Dear design office,

We build rack servers and need a hot-swap power supply for their two rear bays: mains in, 12 V out. Two units share the load, and a technician must be able to change one by hand, without tools, while the server runs. We need 300,000 a year and aim to pay about 70 dollars each.

Each unit gives 12 V at 100 A on 200 to 240 V mains and 900 W on 110 to 127 V, plus 12 V standby at 2.5 A. At full load it must ride through a 10 ms gap in the mains. Cooling air comes from inside the server at up to 40 °C and must leave at the rear. Our cords end in IEC C13 connectors. IEC 62368-1 applies.

The bay exists and can't change. Left is as seen from the unit's inner end.
- It takes a case 86.4 mm wide and 38.5 mm high, 190.5 mm deep. Its bare metal roof is 40.4 mm above its floor and must be in electrical contact with the case.
- The socket has 2 x 32 contacts at 2.54 mm. It takes a card edge 83.5 mm wide, 1.6 mm thick and 11 mm long, with its underside 7 mm above the floor.
- A boss under the roof, 2.5 mm wide and 8 mm left of the centre line, reaches 8 mm into the case and down to 36 mm above the floor. It stops a unit going in upside down.
- The left wall has two slots for a catch, 14 mm apart about half height and 2.5 mm deep. Their outer edges are 185 mm from the case's inner end.

A unit should weigh no more than 1.2 kg and stand out no more than 45 mm behind the server. A 100 N pull must not free it. The thumb should release it with 25 N at most, but never while the mains cord is plugged in.

Regards,
Server hardware purchasing

**Design reasoning**

**What the bay leaves me**

The bay fixes the case, the card edge and the catch, so the freedom is in the layout inside. I put the card edge at the inner end and everything the technician touches at the outer end: mains inlet, fan, handle, lamp and release. Air runs straight through from the inner end to the outer.

I estimate 119 W of loss at full load. With a 15 K rise in air at 40 °C, that needs 119 / (1.13 x 1005 x 0.015) = 7.0 litres a second.

**A 40 mm fan in a 38.5 mm case**

Between a 1 mm floor and a 0.8 mm cover there are 36.7 mm. A 36 mm fan would fit, but at equal speed and proportions flow goes with the cube of size, so it moves 27% less. A 40 x 28 mm fan is rated at 14 l/s free, twice the flow needed; its flow against back pressure is still to be worked out. I take it, and cut away floor and cover round it. Its top is then at 40.1 mm, 0.3 mm under the bay's roof. A bent lip in the cover, 40.2 mm high, stands just before it, so the roof's edge meets steel first.

The end panel is stepped. A flat panel at the inlet's plane would put the fan 8.5 mm further in, with its front at 157 mm from the inner end, where a mains choke reaches to 160 mm. So the fan's part of the panel moves out, behind the server.

The C14 inlet stands on its side. Lying flat, its 31 mm flange would leave 2.3 mm between inlet and fan, and the status lamp would have no place between them. On its side the flange takes 24 mm, and the catch still passes beside it.

**Catch, thumb and cord**

A pivoted lever needs a pin and a return spring. At the price asked I prefer one strip that is spring, catch and lever together. It is 0.8 mm steel, 16 mm wide, riveted inside the left wall, with two prongs that pass through the wall and stand 2.2 mm proud. Their ramps let the unit click in.

Pressing the pad bends about 30 mm of strip, with the pad 33 mm beyond. The full swing of 5.7° plus 3° of preload is 0.152 rad, so the force is 0.152 x 140,000 / (30 x 48) = 15 N. The prongs then withdraw 3.3 mm. The bending stress at the outer rivet hole is 15 x 63 / 1.37 = 690 MPa, far beyond soft sheet. The strip is therefore C45, formed soft, hardened to 46 HRC, plated and baked against embrittlement. The hole's edge is stressed higher still, so its fatigue life must be worked out.

A 100 N pull on the prong tips acts 5.7 mm from the strip's middle. At its narrowest, 10.8 mm wide, that gives 570 / 1.15 = 495 MPa. The pull also turns the prongs outward, which presses the strip on the wall and doesn't free it.

The moulded pad has a nose toward the inlet. With a connector fitted, the nose touches it when the prongs have withdrawn about 1.6 mm, so roughly 0.6 mm stays hooked.

The handle is a loop of PA6-GF30, held by the four fan screws, so it needs no fixings of its own. It ends 36.5 mm behind the bay. Its bar, taken as simply supported, sees 100 x 39.4 / 4 / 20 = 49 MPa, about half of what moist PA6-GF30 bears.

**A hundred amps across the board**

A boost stage makes 400 V, and a half bridge with a 16:1 transformer makes 400 / 2 / 16 = 12.5 V before losses. Series MOSFETs at the output, flat on the board and not drawn, keep a dead unit from loading its partner.

The bulk capacitor sets the hold-up time. I estimate that the output stays usable down to 302 V on the capacitor. From the ripple's trough, 560 µF gives ½ x 560 µF x (390² − 302²) = 17 J, about 13 ms. The can is 60 mm long and there are 29.1 mm above the board, so it lies down.

Near the card edge each pole carries 100 A. A 0.105 mm copper layer 40 mm wide is only 4.2 mm², or 24 A/mm². Two copper bars under the board, 11.6 x 2.5 mm, bring this to 3.4 A/mm², or 6.3 in their pins. From the pins to the contacts the board's copper carries it alone; the layers needed there aren't worked out yet. The bars sit 0.85 mm above the insulating liner.

**Heat, and what is live**

Three MOSFETs, the boost diode and the bridge lose 3 x 7 + 5 + 10 = 36 W. They share one extruded aluminium sink with nine fins, 90 mm long, sawn and drilled. I earth it, so a silicone pad and insulating bushes separate it from the live tabs. The output rectifiers, not drawn either, are flat on the board, so folded copper fins are soldered over them, upstream of the aluminium sink.

The end panel's fan opening is pierced as a guard. The largest ball that passes is under 9 mm, and the standard's test finger is 12 mm.

**The case**

At 300,000 a year, base, end panel and cover come from progressive dies. In steel the base is about 250 g before cut-outs; aluminium would save some 170 g. The whole unit is at 960 g, so the mass limit doesn't ask for that, and the price favours galvanised coil that needs no finishing. Threads for the cover are collars drawn from the sheet, not added nuts. The cover hooks into the right wall and takes four flush screws. Two phosphor-bronze fingers on it stand 40.9 mm high and press on the roof at 40.4 mm.

The pad and the frame behind the fan are moulded PC-ABS; liner, thermal pad and labels are die-cut. Fan, inlet, wound parts, semiconductors, screws, rivets and standoffs are bought.

**Getting it together**

The base's top flange overhangs the board on the left, so the board can't drop in. It slides in from the inner end, raised 3.2 mm. At that height it would meet the latch, so its left edge is cut back there.

1. Press standoffs and earth stud into the base. Hook in the end panel, swing it shut and rivet it. Snap in the inlet and rivet on the latch.
2. Fit the frame behind the fan with its lamp, the earth lead and the fan. Drive the four screws through the handle into the fan.
3. Lay in the liner and its rubber bumpers, slide in the soldered board and screw it down. Plug in the leads.
4. Push the two bronze fingers on the cover and stake them. Drop the cover in, slide it 4 mm outward and drive its screws. Stick on the labels.

**Check against the brief**

- Case 86.4 x 38.5 mm, 190.5 mm in the bay: met at nominal sizes. The lip before the fan comes closest to the roof, with 0.2 mm left, so the height needs close tolerances. The ears of the frame behind the fan, at 41.2 mm, begin 192 mm from the inner end, outside the bay.
- Card edge 83.5 x 1.6 mm, 11 mm out, underside at 7 mm: met; the 2 x 32 contacts aren't drawn yet.
- Boss: met at nominal sizes; the cover's keyhole has a 2.8 mm neck, which leaves 0.15 mm on each side. Its tolerances and the lip's have yet to be added up.
- Catch slots: met; prongs 14 mm apart and 2.2 mm proud, backs at 184.5 mm, which leaves 0.5 mm of play.
- Contact with the roof: 0.5 mm of spring travel; resistance to be tested.
- Mass: met, 960 g calculated, limit 1.2 kg.
- Behind the server: met, 36.5 mm of 45.
- Release: 15 N calculated, under 25 N.
- 100 N pull: strip and handle bar hold by calculation; the handle's feet, the bending of the end panel and the screws' hold in the fan are to be tested.
- No release with the cord in: to be tested with your cords, because only about 0.6 mm of hook remains. Side play can use that up, so the pad's nose must be higher.
- 1200 W, 900 W, standby, load sharing and live exchange: to be tested. At 110 V I expect 9.3 A through a 10 A inlet, so 900 W can't be promised on 100 V mains.
- 10 ms gap: about 13 ms calculated, but only 10.3 ms with a capacitor 20% low, and 8.2 ms once ageing takes another 20%: missed. It needs at least 700 µF, in a larger can; to be tested.
- 40 °C air: to be tested. I expect the bridge near 120 °C, the hottest place. With 900 W on 110 V it loses about 15 W, not 10; that case must be calculated first.
- IEC 62368-1: to be tested.
- 70 dollars: not costed. The one-piece latch, galvanised steel, drawn threads and shared fan screws serve it.

One more trade-off: the frame behind the fan is rigid, so it doesn't damp vibration.

design.py (build123d, millimetres) builds the pieces and their assembly, and ends with product, the parts list, where each made piece names the folder of its shop programs. Its other words: bodies: what moves as one, the first standing still; joins: how the copies of a body hold; joints: a tree, each at 0 in the pose drawn; stops: copies that meet at the end of a range; cables: drawn only; order: each copy with the way it comes from, and how far; show: about six seconds of the product at work; part_of: the larger machine; limbs: a latch, tab or flap that bends as part of its piece; yearly: how many are made in a year; spec: the ratings, loads, sizes and flows of such a product; turn: leaves its place by turning; tools: tool points with their payload. Part 1 of 2:

FILE: design.py
"""1200 W hot-swap server power supply: 12 V, 100 A. The card edge points to -y, fan and handle to +y."""
from build123d import *


# Case
W, H, L = 86.4, 38.5, 190.5
T, COVER_T, BEND_R = 1, 0.8, 0.8
SIDE, DECK, MID = W / 2, H - COVER_T, H / 2  # outside of a wall, underside of the cover, half height
CORNER = BEND_R + T
FRONT = 0.9  # the walls begin behind the grille
INLET_END, FAN_END, RIGHT_END = 187, 195.5, 197  # outer faces of the stepped end panel, end of the cover
STEP_X, END_H = -10.5, 35.4  # the end panel's step and its height
FOLD_Z, FOLD_Y, FOOT_Y = (3.3, 26.5), 183.5, 174  # its flanges on the right wall and on the floor
WALL_RIVETS, FLOOR_RIVET = [(189, 9), (189, 21)], (-23.3, 179.5)
FLANGE_X, FLANGE_GAP = -34.5, (142, 165)
WALL_NOTCH = (FRONT, 2.9, 22.4, 28.8)
SKIRT_Z, JOGGLE = 31, 0.85
HOOK_YS, HOOK_Z, HOOK_W, HOOK_L, HOOK_SLIDE = (18, 66, 178), 33.4, 3.5, 3.4, 4
TENON, TENON_ZS, TENON_PLAY = 2.5, (MID - 12.8, MID + 12.8), 0.2
COVER_SCREWS = [(-38.3, 6.5), (-38.3, 106), (-38.3, 183), (-7, 190.3)]
CSK_D, CSK_HOLE, COLLAR_H = 5.6, 4.4, 1.1
GRILLE_Z, WINDOW_W, WINDOW_PITCH, WINDOW_ROWS = 16.6, 14.6, 16.3, ((20, 26.7), (28.2, 35.1))
WINDOW_STEP_Z, KEY_X, KEY_Z, POLAR_X = 32.4, -8, 34.8, (25, 34)
LABEL_T = 0.1
LABELS = {"rating": (-22.6, 38.2, 28.5, 124), "service": (-32.8, -23.4, 79, 123.5), "serial": (-33, -22, 34.8, 59.2)}

# Fan: 40 mm frame, holes on a 32 mm square
FAN, FAN_DEPTH, FAN_PITCH, FAN_BORE, FAN_HUB, FAN_BLADES = 40, 28, 32, 38, 22, 5
FAN_X, FAN_Z, ISOLATOR_T = 18, 20.1, 1
FAN_TOP, FAN_BAY = FAN_Z + FAN / 2, FAN / 2 + 0.6  # it stands in cut-outs of floor and cover
FAN_BACK = FAN_END - T - ISOLATOR_T
FAN_FRONT = FAN_BACK - FAN_DEPTH
FAN_SCREWS = [(FAN_X + a * FAN_PITCH / 2, FAN_Z + b * FAN_PITCH / 2) for a in (-1, 1) for b in (-1, 1)]
VENT = 32  # across the flats of the air opening
EAR_W, EAR_H, FAN_SLIDE = 9, 1.1, 1.7  # the isolator's ears stay outside the bay; the fan slides in under them
LIP_Y, LIP_W, LIP_L, LIP_ANGLE = FAN_FRONT - 2, 36, 2.2, 60  # the cover's lip before the fan

# Earthing fingers
CLIP_XS, CLIP_Y, CLIP_WINDOW = (FAN_X - 9, FAN_X + 9), 153.5, 6.5
CLIP_W, CLIP_T, CLIP_LEG, CLIP_RAMP, CLIP_ANGLE = 4.2, 0.2, 3, 6.4, 11
CLIP_FOOT, CLIP_PRELOAD = 4.2, 4  # under the cover; degrees
LANCE_W, LANCE_L, LANCE_ANGLE, LANCE_HOLE = 1.6, 1.4, 25, (2.2, 1.7)  # locks the foot in the cover

# Outer end
INLET_X, INLET_CUT = -23.3, (20, 27.5)  # IEC 60320 C14, on its side
LAMP = (-5.9, 29.5)
FAN_SCREW_HOLE = 4.2
HANDLE_SPAN, HANDLE_OUT, HANDLE_T, HANDLE_H = 39.4, 36.5, 4.4, 7
HANDLE_FOOT = [(1.8, 21), (1.9, 12), (3.4, 0)]  # its thickness at a distance from the middle
EARTH = (-8.3, 179)

# Latch
LATCH_T, LATCH_R, LATCH_W, LATCH_ROOT = 0.8, 1.2, 16, 124.5
RIVETS, RIVET_HOLE, RIVET_CSK = [(129.5, MID - 1.7), (143.7, MID + 1.7)], 3.2, 4.4
LATCH_CRANK, LATCH_OFF = (149, 166), 2.1  # it leaves the wall, to make room for the prongs' bends
PRONG_Y, PRONG_OUT, PRONG_PITCH = (175.3, 184.5), 2.2, 14
CHANNEL_Y = (174, 199.5)
TAIL_Y, TAIL_ANGLE, PAD_S, PAD_L, PAD_H, PAD_THICK = 201, 12, 6, 10, 18, 3.2  # the tail bends toward the inlet
NOSE_H = 2.8  # of the pad, toward the mains plug
LATCH_X = -SIDE + T + LATCH_OFF + LATCH_T / 2  # middle of the strip at the prongs
LATCH_WINDOW_X = INLET_X - 12  # level with the inlet's flange, which stops the latch
PAD_AT = Location((LATCH_X, TAIL_Y, MID), (0, 0, -TAIL_ANGLE)) * Location((0, PAD_S, 0))
LATCH_SWING, LATCH_PRELOAD = 5.7, 3  # degrees; the bend before the channel is overbent toward the wall

# Main board; card edge of 2 x 32 contacts at 2.54
BOARD_W, BOARD_T, BOARD_Z, EDGE_OUT, BOARD_END = 83.5, 1.6, 7, 11, 161.5
BOARD_TOP = BOARD_Z + BOARD_T
BOARD_NOTCH = (-39.3, LATCH_ROOT - 4)  # clears the latch
BOARD_SCREWS, EARTH_SCREW = [(-30.5, 4.3), (30.5, 4.3), (-9.5, 88)], (-30.5, 126)
BUMPERS = [(4, 60.3), (-33, 68)]  # under the transformer and the bulk capacitor
BAR_T, BAR_W, BAR_Z, BAR_PIN, BAR_PITCH, BAR_SPAN, BAR_HOLE = 2.5, 11.6, 2.1, 3.2, 6.6, 19, 4.6
BAR_PINS = [(a * BAR_PITCH / 2, b) for b in (0, BAR_SPAN) for a in (-1, 1)]
BARS = [(-4.4, 4), (8.8, 4)]  # return, +12 V
LINER_T, LINER_H, LINER_Y, LINER_TONGUE = 0.25, 28, (8, 162), 48
WASHER_T = 0.5

# Heat sink of the mains side, earthed
SINK_X, SINK_Y, SINK_W, SINK_L, SINK_H = 23.2, 71, 17.7, 90, 28
SINK_WALL, SINK_RIB, SINK_FOOT, SINK_FIN, SINK_FINS = 4, 6.5, 2.5, 1, 9
SINK_SCREWS, SINK_WELL = [(36, 76), (36, 155)], 6.5
STANDOFFS = [*BOARD_SCREWS, EARTH_SCREW, *SINK_SCREWS]
THERMAL_T, THERMAL_Y, THERMAL_Z = 0.3, (-3.5, SINK_L + 1.5), (2, SINK_H + 0.5)  # the pad overhangs the sink, for creepage
DEVICE_YS, DEVICE_Z, DEVICE_BACK = (78.5, 95.5, 112.5, 129.5, 149.5), 19.4, 2.4
DEVICE_X = SINK_X - THERMAL_T - DEVICE_BACK
TO247, GBU = (15.9, 5, 4.6, 25.6), (22, 3.5, 4.6, 23.2)  # packages: width, thickness, bottom, top
BUSH_D, BUSH_L, RECESS_D, RECESS_DEPTH = 3.5, 6.3, 6.5, 1.2  # a bush and a recess keep screw and sink 3 from a live tab

# Folded fins over each group of three rectifiers
FIN_T, FIN_PITCH, FIN_COUNT, FIN_H, FIN_L = 0.3, 2.2, 8, 24, 9
FIN_SPAN, FIN_XS, FIN_Y = (FIN_COUNT - 1) * FIN_PITCH, (-3.5, 14.5), 29.3

# Upright cards
CARD_T, HEADER_PITCH, HEADER_OFF, HEADER_UP = 1.6, 2, 1.5, 3
CONTROL_CARD, PFC_CARD = (50, 24, 24), (28, 22, 12)  # length, height, pins


def row(count, pitch, y=0):
    return [((k - (count - 1) / 2) * pitch, y) for k in range(count)]


# Bought parts on the main board: lead diameter, leads, places (x, y
PARTS = {
    "Standby transformer": (0.8, [(-8.5, 4.5), (-5.5, 8), (-1, 9.5), (2.5, 9.5), (6, -7.5), (2, -9.5)], [(-27, 19.3, 0)]),
    # no lead of these four stands over the bus bar of the other pole
    "Output capacitor": (0.6, row(2, 5), [(-10, 13, 0), (1, 13, 180)]),
    "Polymer capacitor": (0.6, row(2, 5), [(14.5, 13, 0), (25.5, 13, 0)]),
    "Main transformer": (2.4, row(7, 4.6, -12) + row(2, 16, 13), [(4, 53.5, 0)]),
    "Gate transformer": (0.6, row(2, 4, -6) + [(x, 6) for x in (-5.5, -3.5, 0.8, 2.8)], [(29, 60.3, 0)]),
    "Boost choke": (1.2, [(-3, 11), (10, 5)], [(0.3, 104, 0)]),
    "Mains choke": (1.2, row(2, 7, 5) + row(2, 7, -5)[::-1], [(-10, 149.5, 0), (9, 149.5, 0)]),
    "Bulk capacitor": (1, row(2, 10), [(-28.5, 108.5, 0)]),
    "Fuse": (1, row(2, 7), [(-33.5, 153.5, 90)]),
    "Power MOSFET": (1.2, row(3, 5.45), [(DEVICE_X, DEVICE_YS[k], -90) for k in (0, 1, 3)]),
    "Boost diode": (1.2, row(2, 10.9), [(DEVICE_X, DEVICE_YS[2], -90)]),
    "Bridge rectifier": (1.2, row(4, 5.08)[::-1], [(DEVICE_X, DEVICE_YS[4], -90)]),
    "Sink pin": (2, [(0, 0)], [(36, 92, 0), (36, 139, 0)]),
    "Control header": (0.5, row(CONTROL_CARD[2], HEADER_PITCH), [(36.2, 28.5, -90)]),
    "PFC header": (0.5, row(PFC_CARD[2], HEADER_PITCH), [(-26, 113.5, 0)]),
}
LEAD_PLAY, LEAD_L = 0.3, 2.9
MAINS_PLUG, MAINS_PITCH = (-32.3, 138.3), 7.92  # JST VH; live is toward -x
FAN_PLUG, LAMP_PLUG = (-17.5, 19.3), (-5.8, 19.3)  # JST PH, on the control card
SLEEVE_D, SLEEVE_X, SLEEVE_Y = 3.8, 1, (BOARD_END - 3, 60)  # insulates the leads of fan and lamp

LATCH_SEATS = [Location((-SIDE, y, z), (0, -90, 0)) for y, z in RIVETS]
PANEL_SEATS = [*[Location((SIDE, y, z), (0, 90, 0)) for y, z in WALL_RIVETS], Location(FLOOR_RIVET, (180, 0, 0))]

UP = (Align.CENTER, Align.CENTER, Align.MIN)
CUT = Mode.SUBTRACT


def window(u0, u1, v0, v1, r=0, mode=Mode.ADD):
    with Locations(((u0 + u1) / 2, (v0 + v1) / 2)):
        if r:
            RectangleRounded(u1 - u0, v1 - v0, r, mode=mode)
        else:
            Rectangle(u1 - u0, v1 - v0, mode=mode)


def block(x0, x1, y0, y1, z0, z1, mode=Mode.ADD):
    with Locations((x0, y0, z0)):
        Box(x1 - x0, y1 - y0, z1 - z0, align=Align.MIN, mode=mode)


def folded(t, r, *points):
    """Section of a strip t thick along its middle line, with an inside radius r at every bend."""
    with BuildSketch() as section:
        with BuildLine():
            FilletPolyline(*points, radius=r + t / 2)
        trace(line_width=t)
    return section.sketch


def across(y):
    """The x-z plane at y; it extrudes toward -y."""
    return Plane.XZ.offset(-y)


def places(name):
    return [Location((x, y, BOARD_TOP), (0, 0, turn)) for x, y, turn in PARTS[name][2]]


def leads(name, up=1):
    with Locations(*[(x, y, -LEAD_L) for x, y in PARTS[name][1]]):
        Cylinder(PARTS[name][0] / 2, LEAD_L + up, align=UP)


def collars(screws):
    with Locations(*[(x, y, DECK - T - COLLAR_H) for x, y in screws]):
        Cylinder((3 + T) / 2, COLLAR_H, align=UP)
        Cylinder(1.5, COLLAR_H + T, align=UP, mode=CUT)


def make_base():
    wall, inner = SIDE - T / 2, SIDE - T
    with BuildPart() as base:
        # floor and walls: a flange on the left, a joggle behind the cover's skirt on the right
        with BuildSketch(across(FAN_END)):
            add(folded(T, BEND_R, (FLANGE_X, DECK - T / 2), (-wall, DECK - T / 2), (-wall, T / 2), (wall, T / 2),
                       (wall, SKIRT_Z - 3.5), (wall - JOGGLE, SKIRT_Z - 0.5), (wall - JOGGLE, DECK - 0.6)))
        extrude(amount=FAN_END - FRONT)
        block(-SIDE, STEP_X, L - 1.5, FAN_END, 0, CORNER, CUT)
        block(FAN_X - FAN_BAY, FAN_X + FAN_BAY, FAN_FRONT - FAN_SLIDE - 0.3, FAN_END, 0, T, CUT)
        with BuildSketch(Plane.YZ.offset(-SIDE)):
            window(L, FAN_END, 0, H)
            window(L - 1.5, L, 0, 3)
            for ends in ((0, 2), FLANGE_GAP, (INLET_END, L)):
                window(*ends, DECK - CORNER - 0.5, H)
        extrude(amount=SIDE + FLANGE_X, mode=CUT)
        with BuildSketch(Plane.YZ.offset(-SIDE)):
            window(FLANGE_GAP[0] + T, FLANGE_GAP[1] - T, MID, DECK)
            window(INLET_END + T, L, MID, H)
        extrude(amount=T)

        # openings in the walls
        with BuildSketch(Plane.YZ.offset(-SIDE)):
            window(*WALL_NOTCH)
            for z in (MID - PRONG_PITCH / 2, MID + PRONG_PITCH / 2):
                window(PRONG_Y[0] - 0.3, PRONG_Y[1] + 0.4, z - LATCH_T / 2 - 0.3, z + LATCH_T / 2 + 0.3)
            with Locations(*[(INLET_END - T / 2, z) for z in TENON_ZS]):
                Rectangle(T + 2 * TENON_PLAY, TENON + 0.6)
        extrude(amount=T, mode=CUT)
        with Locations(*LATCH_SEATS, *PANEL_SEATS):
            CounterSinkHole(RIVET_HOLE / 2, RIVET_CSK / 2, T, 90)
        with BuildSketch(Plane.YZ.offset(inner - JOGGLE)):  # hook slots
            for y in HOOK_YS:
                entry = y - HOOK_SLIDE - HOOK_W - 0.3
                window(entry, y + 0.3, HOOK_Z - 0.5, HOOK_Z + 1)
                window(entry, y - HOOK_SLIDE + 0.3, HOOK_Z, H)
        extrude(amount=T, mode=CUT)

        # tapped collars for the cover, holes for standoffs and earth stud
        collars(COVER_SCREWS[:3])
        with BuildSketch():
            with Locations(*STANDOFFS):
                Circle(2.1)
            with Locations(EARTH):
                Circle(1.5)
        extrude(amount=T, mode=CUT)
    return base.part


def make_end_panel():
    """Carries fan and inlet. Its two tenons hook into the left wall; it swings shut and is riveted to right wall and floor."""
    inner, fan_face, inlet_face, step = SIDE - T, FAN_END - T / 2, INLET_END - T / 2, STEP_X + T / 2
    with BuildPart() as panel:
        with BuildSketch(Plane.XY.offset(T)):
            add(folded(T, BEND_R, (inner - CORNER - T, fan_face), (step, fan_face), (step, inlet_face), (TENON_PLAY - inner, inlet_face)))
        extrude(amount=END_H - T)
        with BuildSketch(Plane.XY.offset(FOLD_Z[0])):
            add(folded(T, BEND_R, (inner - T / 2, FOLD_Y), (inner - T / 2, fan_face), (FAN_X, fan_face)))
        extrude(amount=FOLD_Z[1] - FOLD_Z[0])
        with BuildSketch(across(INLET_END)):
            window(-SIDE, STEP_X - CORNER, T, FOLD_Z[0])
        extrude(amount=T, mode=CUT)
        with BuildSketch(across(INLET_END)):
            with Locations(*[(-inner, z) for z in TENON_ZS]):
                Rectangle(2 * T, TENON)
        extrude(amount=T)
        with BuildSketch(across(FAN_END)):
            window(FAN_X - FAN / 2, FAN_X + FAN / 2, FAN_Z - FAN / 2, H)
            for x, z in FAN_SCREWS[1::2]:
                window(x - 4, x + 4, MID, FAN_TOP - 0.3, 2)
        extrude(amount=T)
        # a foot under the inlet, a flange over it, and a tab for the fourth cover screw
        left, right = FLANGE_X + 0.5, STEP_X - CORNER - T
        for x0, x1, face, root, z, end in ((left, right, inlet_face, FOLD_Z[0], 1.5 * T, FOOT_Y),
                                           (left, right, inlet_face, END_H - T, DECK - T / 2, inlet_face - 4),
                                           (STEP_X + 2.3, FAN_X - FAN / 2 - 1.5, fan_face, END_H - T, DECK - T / 2, fan_face - 8)):
            with BuildSketch(Plane.YZ.offset(x0)):
                add(folded(T, BEND_R, (face, root), (face, z), (end, z)))
            extrude(amount=x1 - x0)
        block(STEP_X + 0.1, STEP_X + 4, INLET_END, FAN_END - CORNER - 0.5, DECK - T, DECK)
        collars(COVER_SCREWS[3:])
        with Locations(*PANEL_SEATS):
            Hole(RIVET_HOLE / 2, 2 * T)
        with BuildSketch(across(INLET_END)):
            with Locations((INLET_X, MID)):
                RectangleRounded(*INLET_CUT, 1.5)
            window(-inner, LATCH_WINDOW_X, MID - LATCH_W / 2 - 1.5, MID + LATCH_W / 2 + 1.5)
        extrude(amount=T, mode=CUT)
        with BuildSketch(across(FAN_END)):  # finger guard, and holes for fan screws and lamp
            with Locations((FAN_X, FAN_Z)):
                Circle(FAN_BORE / 2)
                Rectangle(VENT, VENT, mode=Mode.INTERSECT)
                Circle(8, mode=CUT)
                for angle in (-45, 45):
                    Rectangle(2 * FAN, 1.6, rotation=angle, mode=CUT)
            with Locations(*FAN_SCREWS):
                Circle(FAN_SCREW_HOLE / 2)
            with Locations(LAMP):
                Circle(1.75)
        extrude(amount=T, mode=CUT)
    return panel.part


def make_cover():
    t, left, right = COVER_T, -SIDE + 0.6, SIDE - COVER_T - BEND_R - 0.2
    with BuildPart() as cover:
        with BuildSketch(across(RIGHT_END)):
            add(folded(t, BEND_R, (left, H - t / 2), (SIDE - t / 2, H - t / 2), (SIDE - t / 2, SKIRT_Z)))
        extrude(amount=RIGHT_END - 2)
        with BuildSketch(Plane.YZ.offset(left)):
            add(folded(t, BEND_R, (5, H - t / 2), (t / 2, H - t / 2), (t / 2, GRILLE_Z)))
        extrude(amount=right - left)
        block(left, SIDE, 0, t, GRILLE_Z, SKIRT_Z - 0.5)
        block(SIDE - t, SIDE, 0, 2, SKIRT_Z, H - 2.2)
        with BuildSketch(across(t)):  # grille
            for x, _ in row(5, WINDOW_PITCH):
                for z0, z1 in WINDOW_ROWS:
                    window(x - WINDOW_W / 2, x + WINDOW_W / 2, z0, z1, 0.6)
            window(KEY_X - 5.1, KEY_X + 5.1, WINDOW_STEP_Z, H, 0.6, CUT)
            window(*POLAR_X, WINDOW_STEP_Z, H, 0.6, CUT)
        extrude(amount=t, mode=CUT)
        with BuildSketch(Plane.XY.offset(KEY_Z)):  # keyhole for the bay's boss
            half = [(3.4, -1), (3.4, t + BEND_R), (1.4, 3), (1.4, 5.8), (2.8, 7.2), (2.8, 8.8)]
            Polygon(*[(KEY_X + x, y) for x, y in half], *[(KEY_X - x, y) for x, y in half[::-1]], align=None)
            fillet(vertices().group_by(Axis.Y)[-1], 1)
        extrude(amount=H, mode=CUT)
        with BuildSketch(Plane.XY.offset(DECK)):
            window(left, STEP_X - 1.1, INLET_END, RIGHT_END)
            window(left, FAN_X, FAN_END - T, RIGHT_END)
            window(FAN_X - FAN_BAY, FAN_X + FAN_BAY, FAN_FRONT - 0.3, RIGHT_END)
            window(FAN_X - LIP_W / 2 - 1, FAN_X + LIP_W / 2 + 1, LIP_Y - 1.2, FAN_FRONT)
            for x in CLIP_XS:
                window(x - CLIP_W / 2 - 0.2, x + CLIP_W / 2 + 0.2, CLIP_Y, CLIP_Y + CLIP_WINDOW)
                with Locations((x, CLIP_Y - CLIP_LEG + LANCE_HOLE[1] / 2)):
                    RectangleRounded(*LANCE_HOLE, 0.3)
        extrude(amount=t, mode=CUT)
        with BuildSketch(Plane.YZ.offset(FAN_X)):  # lip that guards the fan's edge
            root = Vector(LIP_Y, H - t / 2)
            add(folded(t, BEND_R, root - Vector(1.5, 0), root, root + Vector(LIP_L, 0).rotate(Axis.Z, LIP_ANGLE)))
        extrude(amount=LIP_W / 2, both=True)
        fillet(edges().filter_by(lambda e: e.length < 2 * t).group_by(Axis.Z)[-1], 1.2)
        for y in HOOK_YS:  # hooks, bent in from the skirt
            block(SIDE - t, SIDE, y - HOOK_W - 1, y + 1, 0, HOOK_Z + 2 * t, CUT)
            with BuildSketch(across(y)):
                window(FAN_X, SIDE, HOOK_Z - t / 2, H + t, BEND_R + t)
                window(FAN_X, SIDE - t, HOOK_Z + t / 2, H, BEND_R, CUT)
                window(SIDE - HOOK_L, SIDE, 0, HOOK_Z + 2 * t, mode=Mode.INTERSECT)
            extrude(amount=HOOK_W)
        with Locations(*[(x, y, H) for x, y in COVER_SCREWS]):
            CounterSinkHole(CSK_HOLE / 2, CSK_D / 2, t, 90)
    return cover.part


def make_earthing_finger(staked=True):
    """A U grips the front edge of its window, whose top is the origin; a lance in its foot is then staked into the cover."""
    t, under = CLIP_T, -COVER_T - CLIP_T / 2
    with BuildPart() as clip:
        with BuildSketch(Plane.YZ):
            with BuildLine():
                foot = PolarLine((-CLIP_FOOT, under), CLIP_FOOT, 0)
                jaw = JernArc(foot @ 1, foot % 1, (COVER_T + t) / 2, 180)
                leg = PolarLine(jaw @ 1, CLIP_LEG, direction=jaw % 1)
                fold = JernArc(leg @ 1, leg % 1, 2.5 * t, CLIP_ANGLE - 180)
                ramp = PolarLine(fold @ 1, CLIP_RAMP, direction=fold % 1)
                crest = JernArc(ramp @ 1, ramp % 1, 1, -70)
                PolarLine(crest @ 1, 2.5, direction=crest % 1)
            trace(line_width=t)
        extrude(amount=CLIP_W / 2, both=True)
        block(-LANCE_W / 2 - 1.5 * t, LANCE_W / 2 + 1.5 * t, -CLIP_LEG, -CLIP_LEG + LANCE_L + 2.5 * t, under - t, under + t, CUT)
        with BuildSketch(Plane.YZ):
            with BuildLine():
                if staked:
                    root = JernArc((-CLIP_LEG, under), (1, 0), 2.5 * t, LANCE_ANGLE)
                    PolarLine(root @ 1, LANCE_L, direction=root % 1)
                else:
                    PolarLine((-CLIP_LEG, under), LANCE_L + t, 0)
            trace(line_width=t)
        extrude(amount=LANCE_W / 2, both=True)
    return clip.part

def make_latch():
    """Spring strip: a riveted root, then a channel whose rims lie on the wall and carry the two prongs, then a tail for the pad."""
    t, root, x = LATCH_T, -SIDE + T + LATCH_T / 2, LATCH_X
    web = PRONG_PITCH / 2 - t / 2 - LATCH_R
    first, last = CHANNEL_Y
    end = (PAD_AT * Location((0, PAD_L / 2 - 1.2, 0))).position
    with BuildPart() as latch:
        with BuildSketch(Plane.XY.offset(MID - LATCH_W / 2)):
            add(folded(t, LATCH_R, (root, LATCH_ROOT), (root, LATCH_CRANK[0]), (x, LATCH_CRANK[1]), (x, TAIL_Y), (end.X, end.Y)))
        extrude(amount=LATCH_W)
        with BuildSketch(Plane.YZ.offset(-SIDE)):
            half = [(LATCH_ROOT, LATCH_W / 2), (LATCH_CRANK[1] + 1, LATCH_W / 2), (first - 1.5, web), (end.Y + t, web)]
            Polygon(*[(y, MID - z) for y, z in half], *[(y, MID + z) for y, z in half[::-1]], align=None)
            with Locations(*RIVETS):
                Circle(RIVET_HOLE / 2, mode=CUT)
        extrude(amount=SIDE, mode=Mode.INTERSECT)
        with Locations(PAD_AT):  # keys the pad
            Cylinder(1.5, 2 * t, rotation=(0, 90, 0), mode=CUT)
        with BuildPart() as channel:
            with BuildSketch(across(last)):
                low, high = MID - PRONG_PITCH / 2, MID + PRONG_PITCH / 2
                add(folded(t, LATCH_R, (-SIDE - PRONG_OUT, low), (x, low), (x, high), (-SIDE - PRONG_OUT, high)))
                window(-SIDE, 0, MID - web, MID + web, mode=CUT)
            extrude(amount=last - first)
            with BuildSketch():
                rim, tip = -SIDE + T, -SIDE - PRONG_OUT
                Polygon((0, first), (0, last), (rim, last), (rim, PRONG_Y[1]), (tip, PRONG_Y[1]), (tip, PRONG_Y[1] - 1.5),
                        (rim, PRONG_Y[0]), (rim, first), align=None)
            extrude(amount=H, mode=Mode.INTERSECT)
    return latch.part


def make_thumb_pad():
    """Moulded over the latch's tail. Its ramped nose meets a fitted mains plug, so the cord must come out first."""
    with BuildPart() as pad:
        with BuildSketch(Plane.YZ):
            RectangleRounded(PAD_L, PAD_H, 2.5)
        extrude(amount=PAD_THICK / 2, both=True, taper=3)
        with BuildSketch(Plane.YZ.offset(-PAD_THICK / 2)):
            with GridLocations(2.4, 0, 3, 1):
                SlotOverall(PAD_H - 4, 1.2, rotation=90)
        extrude(amount=-0.4)
        with BuildSketch(Plane.YZ.offset(PAD_THICK / 2)):
            window(-2.5, 4.5, -1, 1)
        with BuildSketch(Plane.YZ.offset(PAD_THICK / 2 + NOSE_H)):
            window(-1, 1.2, -0.8, 0.8)
        loft()
        add(PAD_AT.inverse() * make_latch(), mode=CUT)
    return pad.part


def handle_foot_profile():
    with BuildSketch(Plane.YZ) as profile:
        half = [(-20, HANDLE_FOOT[0][1]), *HANDLE_FOOT]
        Polygon(*half, *[(y, -z) for y, z in half[-2::-1]], align=None)
    return profile.sketch


def make_handle():  # its two feet lie under the four fan screws
    leg, out = HANDLE_SPAN / 2, L + HANDLE_OUT - FAN_END - HANDLE_T / 2
    with BuildPart() as handle:
        with BuildSketch(Plane.XZ):
            window(FAN_PITCH / 2, leg + HANDLE_T / 2, -FAN_PITCH / 2, FAN_PITCH / 2, 1.5)
            with Locations((FAN_PITCH / 2, 0)), GridLocations(0, FAN_PITCH, 1, 2):
                Circle(3.7)
                Circle(FAN_SCREW_HOLE / 2, mode=CUT)
            mirror(about=Plane.YZ)
        extrude(amount=-HANDLE_T)
        extrude(handle_foot_profile(), FAN, both=True, mode=Mode.INTERSECT)
        with BuildPart() as loop:
            with BuildSketch():
                add(folded(HANDLE_T, 6, (-leg, 0), (-leg, out), (leg, out), (leg, 0)))
            extrude(amount=HANDLE_H / 2, both=True)
            fillet([e for e in edges() if e.center().Y > 1 and abs(e.center().Z) > 1], 1.2)
    return handle.part


def make_isolator():
    """Frame between fan and end panel, with two ears over the fan and the lamp's socket."""
    face, top = FAN_END - T, FAN_TOP
    with BuildPart() as isolator:
        with BuildSketch(across(face)):
            window(FAN_X - FAN / 2, FAN_X + FAN / 2, top - FAN + 0.2, top - 0.4, 2)
            window(LAMP[0] - 2.7, FAN_X, LAMP[1] - 4, LAMP[1] + 4, 1)
            with Locations((FAN_X, FAN_Z)):
                Circle(FAN_BORE / 2, mode=CUT)
            for z in (FAN_Z - VENT / 2 - 3.1, FAN_Z + VENT / 2):
                window(FAN_X - FAN_PITCH / 2, FAN_X + FAN_PITCH / 2, z, z + 3.1)
        extrude(amount=ISOLATOR_T)
        with BuildSketch(across(face)):
            with Locations((FAN_X, top + EAR_H)), GridLocations(FAN - EAR_W, 0, 2, 1):
                Rectangle(EAR_W, 4.4, align=(Align.CENTER, Align.MAX))
        extrude(amount=ISOLATOR_T + 1.5)
        block(FAN_X - FAN / 2, FAN_X + FAN / 2, FAN_FRONT, FAN_BACK, FAN_Z, top + 0.05, CUT)
        with BuildSketch(across(FAN_BACK)):
            with Locations(LAMP):
                Circle(2.6)
        extrude(amount=2)
        with BuildSketch(across(face)):
            with Locations(*FAN_SCREWS):
                Circle(FAN_SCREW_HOLE / 2)
            with Locations(LAMP):
                Circle(1.55)
        extrude(amount=3, mode=CUT)
    return isolator.part


def make_liner():
    wall, floor = SIDE - T - LINER_T / 2, T + LINER_T / 2
    with BuildPart() as liner:
        with BuildSketch(across(LINER_Y[1])):
            add(folded(LINER_T, BEND_R, (-wall, LINER_H), (-wall, floor), (wall, floor), (wall, LINER_H - 1)))
        extrude(amount=LINER_Y[1] - LINER_Y[0])
        block(-LINER_TONGUE / 2, LINER_TONGUE / 2, FRONT + 0.5, LINER_Y[0], T, T + LINER_T)  # under the bus bars
        block(-SIDE, -SIDE + 2 * T, LATCH_ROOT - 1, LINER_Y[1], MID - LATCH_W / 2 - 0.5, H, CUT)
        with Locations(*STANDOFFS[2:]):
            Cylinder(2.3, 2 * T, align=UP, mode=CUT)
    return liner.part


def make_label(name, r):
    with BuildPart() as label:
        with BuildSketch():
            window(*LABELS[name], r)
        extrude(amount=LABEL_T)
    return label.part


def make_rating_label():
    return make_label("rating", 2)


def make_service_label():
    return make_label("service", 1)


def make_serial_label():
    return make_label("serial", 0.5)


def make_main_board():
    with BuildPart() as board:
        with BuildSketch():
            half, (x, y) = BOARD_W / 2, BOARD_NOTCH
            Polygon((-half, -EDGE_OUT), (half, -EDGE_OUT), (half, BOARD_END), (x, BOARD_END), (x, y + 3), (-half, y), align=None)
            chamfer(vertices().group_by(Axis.Y)[0] + vertices().group_by(Axis.Y)[-1], 1)
            with Locations(*STANDOFFS):
                Circle(1.6, mode=CUT)
            with Locations(*BARS), Locations(*BAR_PINS):
                Circle(BAR_HOLE / 2, mode=CUT)
            for d, pins, spots in PARTS.values():
                with Locations(*[Location((x, y), turn) for x, y, turn in spots]), Locations(*pins):
                    Circle((d + LEAD_PLAY) / 2, mode=CUT)
        extrude(amount=BOARD_T)
    return board.part


def make_card(length, height, pins):
    with BuildPart() as card:
        with BuildSketch():
            window(-length / 2, length / 2, 0.3, height)
            with Locations(*row(pins, HEADER_PITCH, HEADER_UP)):
                Circle(0.4, mode=CUT)
        extrude(amount=CARD_T)
    return card.part


def make_control_card():
    return make_card(*CONTROL_CARD)


def make_pfc_card():
    return make_card(*PFC_CARD)


def make_bus_bar():
    """Copper bridge under the board, with two pins through it at each end."""
    with BuildPart() as bar:
        with BuildSketch(Plane.YZ):
            z = BAR_Z + BAR_T / 2
            add(folded(BAR_T, 0.8 * BAR_T, (0, BOARD_TOP + 0.8), (0, z), (BAR_SPAN, z), (BAR_SPAN, BOARD_TOP + 0.8)))
        extrude(amount=BAR_W / 2, both=True)
        with BuildSketch(Plane.XZ):
            window(-BAR_W, BAR_W, BOARD_Z, H)
            with Locations(*row(2, BAR_PITCH, BOARD_TOP)):
                Rectangle(BAR_PIN, 2 * BOARD_T, mode=CUT)
        extrude(amount=2 * BAR_SPAN, both=True, mode=CUT)
    return bar.part


def make_solder_joint():
    with BuildPart() as joint:
        with BuildSketch(Plane.XZ):
            Ellipse(2.6, 1.7)
            window(0, 3, 0, 2, mode=Mode.INTERSECT)
        revolve(axis=Axis.Z)
        Box(BAR_PIN, BAR_T, 0.8, align=UP, mode=CUT)
    return joint.part


def sink_section():
    pitch = (SINK_H - SINK_FOOT) / SINK_FINS
    with BuildSketch() as section:
        window(0, SINK_W, 0, SINK_H)
        window(-1, 2, -1, 3.4, 0.5, CUT)  # keeps the earthed sink away from the live pads
        for k in range(SINK_FINS):
            z0, z1 = SINK_FOOT + k * pitch, SINK_FOOT + (k + 1) * pitch - SINK_FIN
            window(SINK_RIB if z0 - 2 < DEVICE_Z < z1 + 2 else SINK_WALL, 2 * SINK_W, z0, z1, 0.8, CUT)  # a rib for the threads
    return section.sketch


def make_heat_sink():
    with BuildPart() as sink:
        with BuildSketch(across(SINK_L)):
            add(sink_section())
        extrude(amount=SINK_L)
        with Locations(*[(x - SINK_X, y - SINK_Y, SINK_H) for x, y in SINK_SCREWS]):
            CounterBoreHole(1.7, SINK_WELL / 2, SINK_H - SINK_FOOT, SINK_H)
        with Locations(*[(x - SINK_X, y - SINK_Y) for x, y, _ in PARTS["Sink pin"][2]]):
            Hole(PARTS["Sink pin"][0] / 2, SINK_FOOT + 1)
        seats = [Location((0, y - SINK_Y, DEVICE_Z), (0, -90, 0)) for y in DEVICE_YS]
        with Locations(*seats):
            Hole(1.5, SINK_RIB + 1)
            Hole(1.25, SINK_RIB + 2.5)
            with Locations((0, 0, -SINK_RIB - 2.5 - 0.75)):  # the drill's point
                Cone(0, 1.25, 0.75, align=UP, mode=CUT)
        with Locations(*seats[:4]):
            Hole(RECESS_D / 2, RECESS_DEPTH)
    return sink.part


def make_thermal_pad():
    with BuildPart() as pad:
        with BuildSketch():
            window(*THERMAL_Y, *THERMAL_Z)
            with Locations(*[(y - SINK_Y, DEVICE_Z) for y in DEVICE_YS]):
                Circle(BUSH_D / 2 + 0.05, mode=CUT)
        extrude(amount=THERMAL_T)
    return pad.part


def make_rectifier_sink():
    """Folded copper strip. Its lower crests are soldered to the rectifiers' drain copper."""
    with BuildPart() as fins:
        with BuildSketch(across(FIN_L)):
            window(-FIN_T / 2, FIN_SPAN + FIN_T / 2, 0, FIN_H)
            for k in range(FIN_COUNT - 1):
                z = -FIN_T if k % 2 else FIN_T
                window(k * FIN_PITCH + FIN_T / 2, (k + 1) * FIN_PITCH - FIN_T / 2, z, z + FIN_H, mode=CUT)
        extrude(amount=FIN_L)
    return fins.part


# Bought parts
def make_fan_frame():
    """Outlet at z = 0; air flows toward -z."""
    with BuildPart() as frame:
        with BuildSketch(Plane.XY, Plane.XY.offset(FAN_DEPTH - 2.5)):
            RectangleRounded(FAN, FAN, 3)
        extrude(amount=2.5)
        with BuildSketch():
            Circle(FAN / 2 + 1.3)
            Rectangle(FAN, FAN, mode=Mode.INTERSECT)
            with GridLocations(FAN_PITCH, FAN_PITCH, 2, 2):
                Circle(3.7)
        extrude(amount=FAN_DEPTH)
        Cylinder(FAN_BORE / 2, FAN_DEPTH, align=UP, mode=CUT)
        with BuildSketch():
            Circle(FAN_HUB / 2)
            for angle in (-45, 45):
                Rectangle(FAN_BORE + 1, 1.6, rotation=angle)
        extrude(amount=4)
        with GridLocations(FAN_PITCH, FAN_PITCH, 2, 2):
            Cylinder(1.75, FAN_DEPTH, align=UP, mode=CUT)
    return frame.part


def make_fan_rotor():
    with BuildSketch() as chord:
        window(FAN_HUB / 2 - 1, FAN_BORE / 2 - 0.5, -0.7, 0.7)
    with BuildPart() as rotor:
        with Locations((0, 0, 4.4)):
            Cylinder(FAN_HUB / 2, FAN_DEPTH - 5, align=UP)
        fillet(edges().group_by(Axis.Z)[-1], 2)
        with Locations((0, 0, 9)), PolarLocations(0, FAN_BLADES):
            add(Solid.extrude_linear_with_rotation(chord.face(), (0, 0, 0), (0, 0, 15), -60))
    return rotor.part


def make_inlet():
    """IEC 60320 C14: recess 24.3 x 16.3, pins 2 x 4, 14 apart, earth 4 off and 3 longer."""
    with BuildPart() as inlet:
        with BuildSketch():
            RectangleRounded(31, 24, 2)
        extrude(amount=3)
        with BuildSketch():
            RectangleRounded(INLET_CUT[1] - 0.4, INLET_CUT[0] - 0.4, 2.3)
        extrude(amount=-16)
        with BuildSketch(Plane.XY.offset(3)):
            Rectangle(24.3, 16.3)
            chamfer(vertices().group_by(Axis.Y)[-1], 4.5)
        extrude(amount=-17, mode=CUT)
        for x, y, length in ((-7, -2, 12), (7, -2, 12), (0, 2, 15)):
            block(x - 1, x + 1, y - 2, y + 2, -14, length - 14)
            block(x - 0.4, x + 0.4, y - 3.15, y + 3.15, -24, -16)
        with BuildSketch(Plane.XZ):  # snaps behind the panel
            edge = INLET_CUT[1] / 2
            Polygon((edge - 0.5, -T - 7), (edge + 0.6, -T - 0.05), (edge - 0.5, -T - 0.05), align=None)
            mirror(about=Plane.YZ)
        extrude(amount=4, both=True)
    return inlet.part


def make_standby_transformer():
    with BuildPart() as part:
        Cylinder(11.5, 23, align=UP)
        fillet(edges().group_by(Axis.Z)[-1], 2)
        leads("Standby transformer")
    return part.part


def make_capacitor(name, height):
    with BuildPart() as part:
        Cylinder(5, height, align=UP)
        fillet(edges().filter_by(GeomType.CIRCLE), 0.6)
        leads(name)
    return part.part


def make_main_transformer():
    with BuildPart() as part:
        Box(34, 29, 2, align=UP)
        Box(34, 16, 25, align=UP)
        with Locations((0, 0, 13.5)):
            Cylinder(14, 15)
        leads("Main transformer")
    return part.part


def make_gate_transformer():
    with BuildPart() as part:
        Box(13, 14, 7, align=UP)
        leads("Gate transformer")
    return part.part


def make_boost_choke():
    with BuildPart() as part:
        with BuildSketch(Plane.XZ):
            window(4.5, 14, 0, 24, 3)
        revolve(axis=Axis.Z)
        leads("Boost choke", 3)
    return part.part


def make_mains_choke():
    with BuildPart() as part:
        with BuildSketch():
            window(-5.3, 5.3, 4, 10.5, 2)
        revolve(axis=Axis.X)
        split(bisect_by=Plane.XY.offset(-11))
    with BuildPart() as mounted:
        Box(10.6, 18, 2, align=UP)
        with Locations((0, 0, 12)):
            add(part.part)
        leads("Mains choke")
    return mounted.part


def make_bulk_capacitor():
    """It lies on the board, with its leads bent down."""
    with BuildPart() as part:
        with Locations((0, -32.5, 12.5)):
            Cylinder(12.5, 60, rotation=(90, 0, 0))
        fillet(edges().filter_by(GeomType.CIRCLE), 1)
        leads("Bulk capacitor", 12.5)
        with Locations(*[(x, -1, 12.5) for x, _ in PARTS["Bulk capacitor"][1]]):
            Box(1.2, 3.4, 1.2)
    return part.part


def make_fuse():
    with BuildPart() as part:
        with Locations((-3.5, 0, 0)):
            Cylinder(3, 21, align=UP)
        leads("Fuse", 22)
        block(-4.1, 4.1, -0.6, 0.6, 21.5, 22.7)
    return part.part


def make_device(name, width, thick, bottom, top):
    """Upright package with its back toward +y and an insulated hole."""
    with BuildPart() as part:
        block(-width / 2, width / 2, DEVICE_BACK - thick, DEVICE_BACK, bottom, top)
        with Locations((0, 0, DEVICE_Z)):
            Cylinder(1.8, 3 * thick, rotation=(90, 0, 0), mode=CUT)
        leads(name, bottom + 0.4)
    return part.part


def make_sink_pin():
    with BuildPart() as pin:
        leads("Sink pin", SINK_FOOT)
    return pin.part


def make_header(name):
    d, pins, _ = PARTS[name]
    with BuildPart() as header:
        with Locations((0, HEADER_OFF / 2 - 0.5, 0)):
            Box(len(pins) * HEADER_PITCH, HEADER_OFF + 1, HEADER_UP + 1, align=UP)
        leads(name)
        with Locations(*[(x, HEADER_OFF, HEADER_UP) for x, _ in pins]):
            Cylinder(d / 2, 2 * CARD_T + 1.4, rotation=(90, 0, 0))
    return header.part


def cross_recess(top, span, depth):
    with BuildPart() as recess:
        with BuildSketch(Plane.XZ, Plane.YZ):
            Polygon((-span / 2, top), (-0.4, top - depth), (0.4, top - depth), (span / 2, top), align=None)
        extrude(amount=0.35, both=True)
    return recess.part


def make_pan_screw(d, length, head, height):
    with BuildPart() as screw:
        Cylinder(head / 2, height, align=UP)
        fillet(edges().group_by(Axis.Z)[-1], height / 2)
        with Locations((0, 0, -length)):
            Cylinder(d / 2, length, align=UP)
        add(cross_recess(height, d, 0.7 * height), mode=CUT)
    return screw.part


def make_button_screw(length):
    with BuildPart() as screw:
        with BuildSketch(Plane.XZ):
            Polygon((0, -length), (1.5, -length), (1.5, 0), (2.85, 0), (2.85, 0.4), (1.3, 1.65), (0, 1.65), align=None)
        revolve(axis=Axis.Z)
        with BuildSketch(Plane.XY.offset(0.6)):
            RegularPolygon(1, 6, major_radius=False)
        extrude(amount=2, mode=CUT)
    return screw.part


def make_cover_screw():
    with BuildPart() as screw:
        with BuildSketch(Plane.XZ):
            Polygon((0, 0), (0, -4), (1.5, -4), (1.5, -0.6), (CSK_HOLE / 2, -0.6), (CSK_D / 2, 0), align=None)
        revolve(axis=Axis.Z)
        add(cross_recess(0, 3.2, 1.6), mode=CUT)
    return screw.part


def make_rivet(grip):
    with BuildPart() as rivet:
        with BuildSketch(Plane.XZ):
            Polygon((1.2, 0), (1.2, -grip - 0.5), (2.3, -grip - 0.5), (2.3, -grip), (1.58, -grip), (1.58, -0.62), (2.2, 0), align=None)
        revolve(axis=Axis.Z)
    return rivet.part


def make_ring(bore, outside, height):
    with BuildPart() as ring:
        Cylinder(outside / 2, height, align=UP)
        Cylinder(bore / 2, height, align=UP, mode=CUT)
    return ring.part


def make_bumper():
    with BuildPart() as bumper:
        with Locations((0, 0, -6)):
            Cone(3, 3.5, 6, align=UP)
    return bumper.part


def make_stud():
    with BuildPart() as stud:
        Cylinder(1.5, 6, align=UP)
    return stud.part


def make_nut():
    with BuildPart() as nut:
        with BuildSketch():
            RegularPolygon(2.75, 6, major_radius=False)
            Circle(1.5, mode=CUT)
        extrude(amount=2.4)
    return nut.part


def make_ring_terminal():
    with BuildPart() as terminal:
        with BuildSketch():
            Circle(2.85)
            window(0, 6, -1.4, 1.4)
            Circle(1.6, mode=CUT)
        extrude(amount=0.75)
        with Locations((8, 0, 1.65)):
            Cylinder(1.65, 6, rotation=(0, 90, 0))
    return terminal.part


def make_lamp():
    with BuildPart() as lamp:
        with Locations((0, 0, 1)):
            Cylinder(1.5, 4.16, align=UP)
        fillet(edges().group_by(Axis.Z)[-1], 1.4)
        Cylinder(1.9, 1, align=UP)
        for x in (-1.25, 1.25):
            block(x - 0.25, x + 0.25, -0.25, 0.25, -4, 0)
    return lamp.part


ON_HEADER = Location((0, HEADER_OFF + CARD_T, 0), (90, 0, 0))
OUTWARD, INWARD = (-90, 0, 0), (90, 0, 0)  # a piece's z toward +y, toward -y

if __name__ == "__main__":
    fan_at = Location((FAN_X, FAN_BACK, FAN_Z), INWARD)
    earth_seat = Location((*EARTH_SCREW, BOARD_TOP))  # the filter's earth
    device_seats = [Location((SINK_X - THERMAL_T - package[1], y, BOARD_TOP + DEVICE_Z), (0, -90, 0))
                    for y, package in zip(DEVICE_YS, [TO247] * 4 + [GBU])]
    on_washer = Location((0, 0, WASHER_T))
    assembly = Compound(children=[
        Location() * make_base(),  # Base-1
        Location() * make_end_panel(),  # End panel-1
        *[at * make_rivet(2 * T) for at in PANEL_SEATS],  # Panel rivet
        Location() * make_cover(),  # Cover-1
        *[Location((x, y, H), (0, 0, 40)) * make_cover_screw() for x, y in COVER_SCREWS],  # Cover screw
        *[Location((x, CLIP_Y, H)) * make_earthing_finger() for x in CLIP_XS],  # Earthing finger
        Location((0, 0, H)) * make_rating_label(),  # Rating label-1
        Location((0, 0, H)) * make_service_label(),  # Service label-1
        Location((0, 0, H + LABEL_T)) * make_serial_label(),  # Serial label-1
        Location() * make_latch(),  # Latch-1
        PAD_AT * make_thumb_pad(),  # Thumb pad-1
        *[at * make_rivet(T + LATCH_T) for at in LATCH_SEATS],  # Rivet
        Location((FAN_X, FAN_END, FAN_Z)) * make_handle(),  # Handle-1
        Location() * make_isolator(),  # Fan isolator-1
        fan_at * make_fan_frame(),  # Fan frame-1
        fan_at * make_fan_rotor(),  # Fan rotor-1
        *[Location((x, FAN_END + HANDLE_FOOT[1][0], z), OUTWARD) * make_pan_screw(3.9, 16, 7.4, 3.2) for x, z in FAN_SCREWS],  # Fan screw
        Location((LAMP[0], FAN_BACK - 3, LAMP[1]), OUTWARD) * make_lamp(),  # Status lamp-1
        Location((INLET_X, INLET_END, MID), (-90, 0, -90)) * make_inlet(),  # Mains inlet-1
        Location(EARTH) * make_stud(),  # Earth stud-1
        Location((*EARTH, T)) * make_ring(3.2, 6, 0.5),  # Toothed washer-1
        Location((*EARTH, T + 0.5), (0, 0, -90)) * make_ring_terminal(),  # Earth terminal-1
        Location((*EARTH, T + 1.25)) * make_nut(),  # Earth nut-1
        *[Location(at) * make_ring(3, 4.2, BOARD_Z) for at in STANDOFFS],  # Standoff
        Location() * make_liner(),  # Liner-1

        *[Location((x, y, T + LINER_T), (180, 0, 0)) * make_bumper() for x, y in BUMPERS],  # Bumper
        Location((0, 0, BOARD_Z)) * make_main_board(),  # Main board-1
        *[at * make_ring(3.2, 7, WASHER_T) for at in [earth_seat] + device_seats],  # Spring washer
        *[Location((x, y, BOARD_TOP)) * make_pan_screw(3, 6, 5.6, 2.4) for x, y in BOARD_SCREWS],  # Board screw
        earth_seat * on_washer * make_pan_screw(3, 6, 5.6, 2.4),  # Earth screw-1
        *[Location(at) * make_bus_bar() for at in BARS],  # Bus bar
        *[Location((x + u, y + v, BOARD_TOP)) * make_solder_joint() for x, y in BARS for u, v in BAR_PINS],  # Solder joint
        Location((SINK_X, SINK_Y, BOARD_TOP)) * make_heat_sink(),  # Heat sink-1
        Plane.YZ.location * Location((SINK_Y, BOARD_TOP, SINK_X - THERMAL_T)) * make_thermal_pad(),  # Thermal pad-1
        *[Location((x, y, BOARD_TOP + SINK_FOOT)) * make_pan_screw(3, 10, 5.6, 2.4) for x, y in SINK_SCREWS],  # Sink screw
        *[at * make_sink_pin() for at in places("Sink pin")],  # Sink pin
        *[at * Location((0, 0, -TO247[1] - THERMAL_T - RECESS_DEPTH)) * make_ring(3.1, BUSH_D, BUSH_L) for at in device_seats[:4]],  # Insulating bush
        *[at * on_washer * make_button_screw(12) for at in device_seats[:4]],  # Device screw
        device_seats[4] * on_washer * make_button_screw(10),  # Bridge screw-1
        *[Location((x - FIN_SPAN / 2, FIN_Y, BOARD_TOP)) * make_rectifier_sink() for x in FIN_XS],  # Rectifier sink
        *[at * make_device("Power MOSFET", *TO247) for at in places("Power MOSFET")],  # Power MOSFET
        *[at * make_device("Boost diode", *TO247) for at in places("Boost diode")],  # Boost diode
        *[at * make_device("Bridge rectifier", *GBU) for at in places("Bridge rectifier")],  # Bridge rectifier
        *[at * make_standby_transformer() for at in places("Standby transformer")],  # Standby transformer
        *[at * make_capacitor("Output capacitor", 25) for at in places("Output capacitor")],  # Output capacitor
        *[at * make_capacitor("Polymer capacitor", 12.5) for at in places("Polymer capacitor")],  # Polymer capacitor
        *[at * make_main_transformer() for at in places("Main transformer")],  # Main transformer
        *[at * make_gate_transformer() for at in places("Gate transformer")],  # Gate transformer
        *[at * make_boost_choke() for at in places("Boost choke")],  # Boost choke
        *[at * make_mains_choke() for at in places("Mains choke")],  # Mains choke
        *[at * make_bulk_capacitor() for at in places("Bulk capacitor")],  # Bulk capacitor
        *[at * make_fuse() for at in places("Fuse")],  # Fuse
        *[at * make_header("Control header") for at in places("Control header")],  # Control header
        *[at * make_header("PFC header") for at in places("PFC header")],  # PFC header
        *[at * ON_HEADER * make_control_card() for at in places("Control header")],  # Control card
        *[at * ON_HEADER * make_pfc_card() for at in places("PFC header")],  # PFC card
    ])


def made(folder, material, finish, **more):
    return {"folder": folder, "material": material, "finish": finish, **more}


def bought(name, material, finish, grams, **more):
    return {"bought": name, "material": material, "finish": finish, "grams": grams, **more}


def copies(name, count):
    return [f"{name}-{k + 1}" for k in range(count)]


def put(names, way=(0, 0, 1), travel=45):
    return {"put": names, "from": way, "travel": travel}


def tapped(start, end):
    return {"male": False, "d": 3, "pitch": 0.5, "from": start, "to": end}


def wire(d, colour, start, leaves, *rest):
    *between, end, arrives = rest
    return {"d": d, "finish": colour + " plastic",
            "through": [["case", start, leaves], *[["case", *point] for point in between], ["case", end, arrives]]}


def sleeved(dx=0, dz=0):
    """The straight run under the cover, over the mains side."""
    return [((SLEEVE_X + dx, y, DECK - SLEEVE_D / 2 - 0.1 + dz), (0, -1, 0)) for y in SLEEVE_Y]


def card_wire(colour, start, lane, plug, pin, via=()):
    """A lead from the outer end, through the sleeve, to its contact on the control card."""
    end = (places("Control header")[0] * ON_HEADER * Location((plug[0] + pin, plug[1], CARD_T + 2))).position
    off = Vector(1, 0).rotate(Axis.Z, 60 * lane)
    return wire(1, colour, start, (0, -1, 0), *via, *sleeved(off.X, off.Y), ((SINK_X, end.Y, DECK - 2), (1, 0, 0)), tuple(end), (1, 0, 0))


washers, pins = copies("Spring washer", 6), copies("Sink pin", 2)
on_sink = copies("Power MOSFET", 3) + ["Boost diode-1", "Bridge rectifier-1"]
soldered = [copy for name, (_, _, spots) in PARTS.items() for copy in copies(name, len(spots))]
TAB_Y = INLET_END - 24  # tips of the inlet's tabs
LIVE, NEUTRAL = [(MAINS_PLUG[0] + x, MAINS_PLUG[1]) for x, _ in row(2, MAINS_PITCH)]
product = {
    "name": "1200 W hot-swap server power supply",
    "yearly": 300000,
    "part_of": "rack server",
    "pieces": {
        "Base": made("base", "galvanised steel DX51D", "zinc steel",
                     threads=[tapped((x, y, DECK), (x, y, DECK - T - COLLAR_H)) for x, y in COVER_SCREWS[:3]]),
        "End panel": made("end_panel", "galvanised steel DX51D", "zinc steel",
                          threads=[tapped((x, y, DECK), (x, y, DECK - T - COLLAR_H)) for x, y in COVER_SCREWS[3:]]),
        "Cover": made("cover", "galvanised steel DX51D", "zinc steel"),
        "Earthing finger": made("earthing_finger", "phosphor bronze", "phosphor bronze", flexible=True, set=True),
        "Latch": made("latch", "steel C45", "zinc steel"),
        "Thumb pad": made("thumb_pad", "PC-ABS V0", "#8c2f4b plastic"),
        "Handle": made("handle", "PA6-GF30 V0", "black plastic"),
        "Fan isolator": made("fan_isolator", "PC-ABS V0", "black plastic"),
        "Liner": made("liner", "PC V0", "black plastic", flexible=True),
        "Rating label": made("rating_label", "PET", "#5ae8c4 plastic"),
        "Service label": made("service_label", "PET", "white plastic"),
        "Serial label": made("serial_label", "PET", "white plastic"),
        "Main board": made("main_board", "FR4", "green"),
        "Control card": made("control_card", "FR4", "green"),
        "PFC card": made("pfc_card", "FR4", "green"),
        "Bus bar": made("bus_bar", "copper", "tin"),
        "Heat sink": made("heat_sink", "aluminium 6063-T6", "aluminium",
                          threads=[tapped((0, y - SINK_Y, DEVICE_Z), (SINK_RIB + 1, y - SINK_Y, DEVICE_Z)) for y in DEVICE_YS]),
        "Rectifier sink": made("rectifier_sink", "copper", "tin"),
        "Thermal pad": made("thermal_pad", "silicone", "grey rubber"),
        "Cover screw": bought("countersunk screw M3 x 4, undercut head, cross recess, locking patch", "steel", "zinc steel", 0.3,
                              threads=[{"male": True, "d": 3, "pitch": 0.5, "from": (0, 0, -0.6), "to": (0, 0, -4)}]),
        "Rivet": bought("countersunk tubular rivet 3.2 x 3", "steel", "blackened steel", 0.1, set=True),
        "Panel rivet": bought("countersunk tubular rivet 3.2 x 3.5", "steel", "zinc steel", 0.1, set=True),
        "Fan screw": {"bought": "TAPPING 3.9x16"},
        "Board screw": bought("pan head screw M3 x 6, cross recess, locking patch", "steel", "zinc steel", 0.7,
                              threads=[{"male": True, "d": 3, "pitch": 0.5, "from": (0, 0, 0), "to": (0, 0, -6)}]),
        "Earth screw": {"bought": "ISO7045 M3x6"},
        "Sink screw": bought("pan head screw M3 x 10, cross recess, locking patch", "steel", "zinc steel", 0.9,
                             threads=[{"male": True, "d": 3, "pitch": 0.5, "from": (0, 0, 0), "to": (0, 0, -10)}]),
        "Sink pin": bought("knurled solder pin 2 x 5.4, tinned", "brass", "tin", 0.1),
        "Device screw": {"bought": "ISO7380 M3x12"},
        "Bridge screw": {"bought": "ISO7380 M3x10"},
        "Insulating bush": bought("insulating bush for TO-247, M3, 3.5 x 6.3, PPS V0", "pps", "black plastic", 0.02),
        "Bumper": {"bought": "FOOT 7x6"},
        "Spring washer": {"bought": "DIN137 M3", "finish": "zinc steel"},
        "Standoff": {"bought": "STANDOFF M3x7"},
        "Earth stud": {"bought": "STUD M3x6"},
        "Earth nut": {"bought": "ISO4032 M3"},
        "Toothed washer": bought("toothed lock washer M3, DIN 6798 A", "steel", "zinc steel", 0.1),
        "Earth terminal": bought("crimp ring terminal M3, bare, 0.5-1.5 mm2", "copper", "tin", 0.4),
        "Status lamp": {"bought": "LED 3", "finish": "green"},
        "Mains inlet": bought("IEC appliance inlet C14, 10 A, snap-in, 1 mm panel", "pa6", "black plastic", 11),
        "Fan frame": bought("fan 40 x 28 12 V 14 W 30 CFM 700 Pa", "pbt", "#3a383c plastic", 29),
        "Fan rotor": bought("fan 40 x 28 12 V 14 W 30 CFM 700 Pa", "pbt", "black plastic", 20),
        "Solder joint": bought("solder SAC305", "tin", "tin", 0.2),
        "Power MOSFET": bought("MOSFET 650 V 70 mOhm TO-247, 7 W loss", "epoxy", "black plastic", 6),
        "Boost diode": bought("SiC diode 650 V 10 A TO-247-2, 5 W loss", "epoxy", "black plastic", 6),
        "Bridge rectifier": bought("bridge rectifier 25 A 600 V GBU, 10 W loss", "epoxy", "black plastic", 4),
        "Standby transformer": bought("flyback transformer 45 W, taped", "ferrite", "#b5b040 plastic", 28),
        "Output capacitor": bought("electrolytic capacitor 2200 uF 16 V 10 x 25", "aluminium", "#3a2220 plastic", 3.5),
        "Polymer capacitor": bought("polymer capacitor 1500 uF 16 V 10 x 12.5, sleeved", "aluminium", "#20262e plastic", 1.5),
        "Main transformer": bought("resonant transformer 16:1:1, 100 A, 6.9 uH series and 50 uH magnetising, taped", "ferrite", "dark grey plastic", 120),
        "Gate transformer": bought("gate drive transformer 1:1:1, reinforced insulation", "ferrite", "black plastic", 5),
        "Boost choke": bought("boost choke 400 uH 10 A, two high-flux rings of 24, taped, 28 x 24 at most", "copper", "#b5b040 plastic", 75),
        "Mains choke": bought("common-mode choke 2 x 1.5 mH 10 A, taped", "copper", "#b5b040 plastic", 16),
        "Bulk capacitor": bought("electrolytic capacitor 560 uF 450 V 25 x 60", "aluminium", "black plastic", 48),
        "Fuse": bought("soldered pigtail fuse 12.5 A 250 V 5 x 20, sleeved", "ceramic", "black plastic", 1.5),
        "Control header": bought("pin header 1x24, 2 mm pitch, angled", "pa6", "black plastic", 1.4),
        "PFC header": bought("pin header 1x12, 2 mm pitch, angled", "pa6", "black plastic", 0.7),
    },
    "bodies": {"case": ["Base-1"], "rotor": ["Fan rotor-1"]},
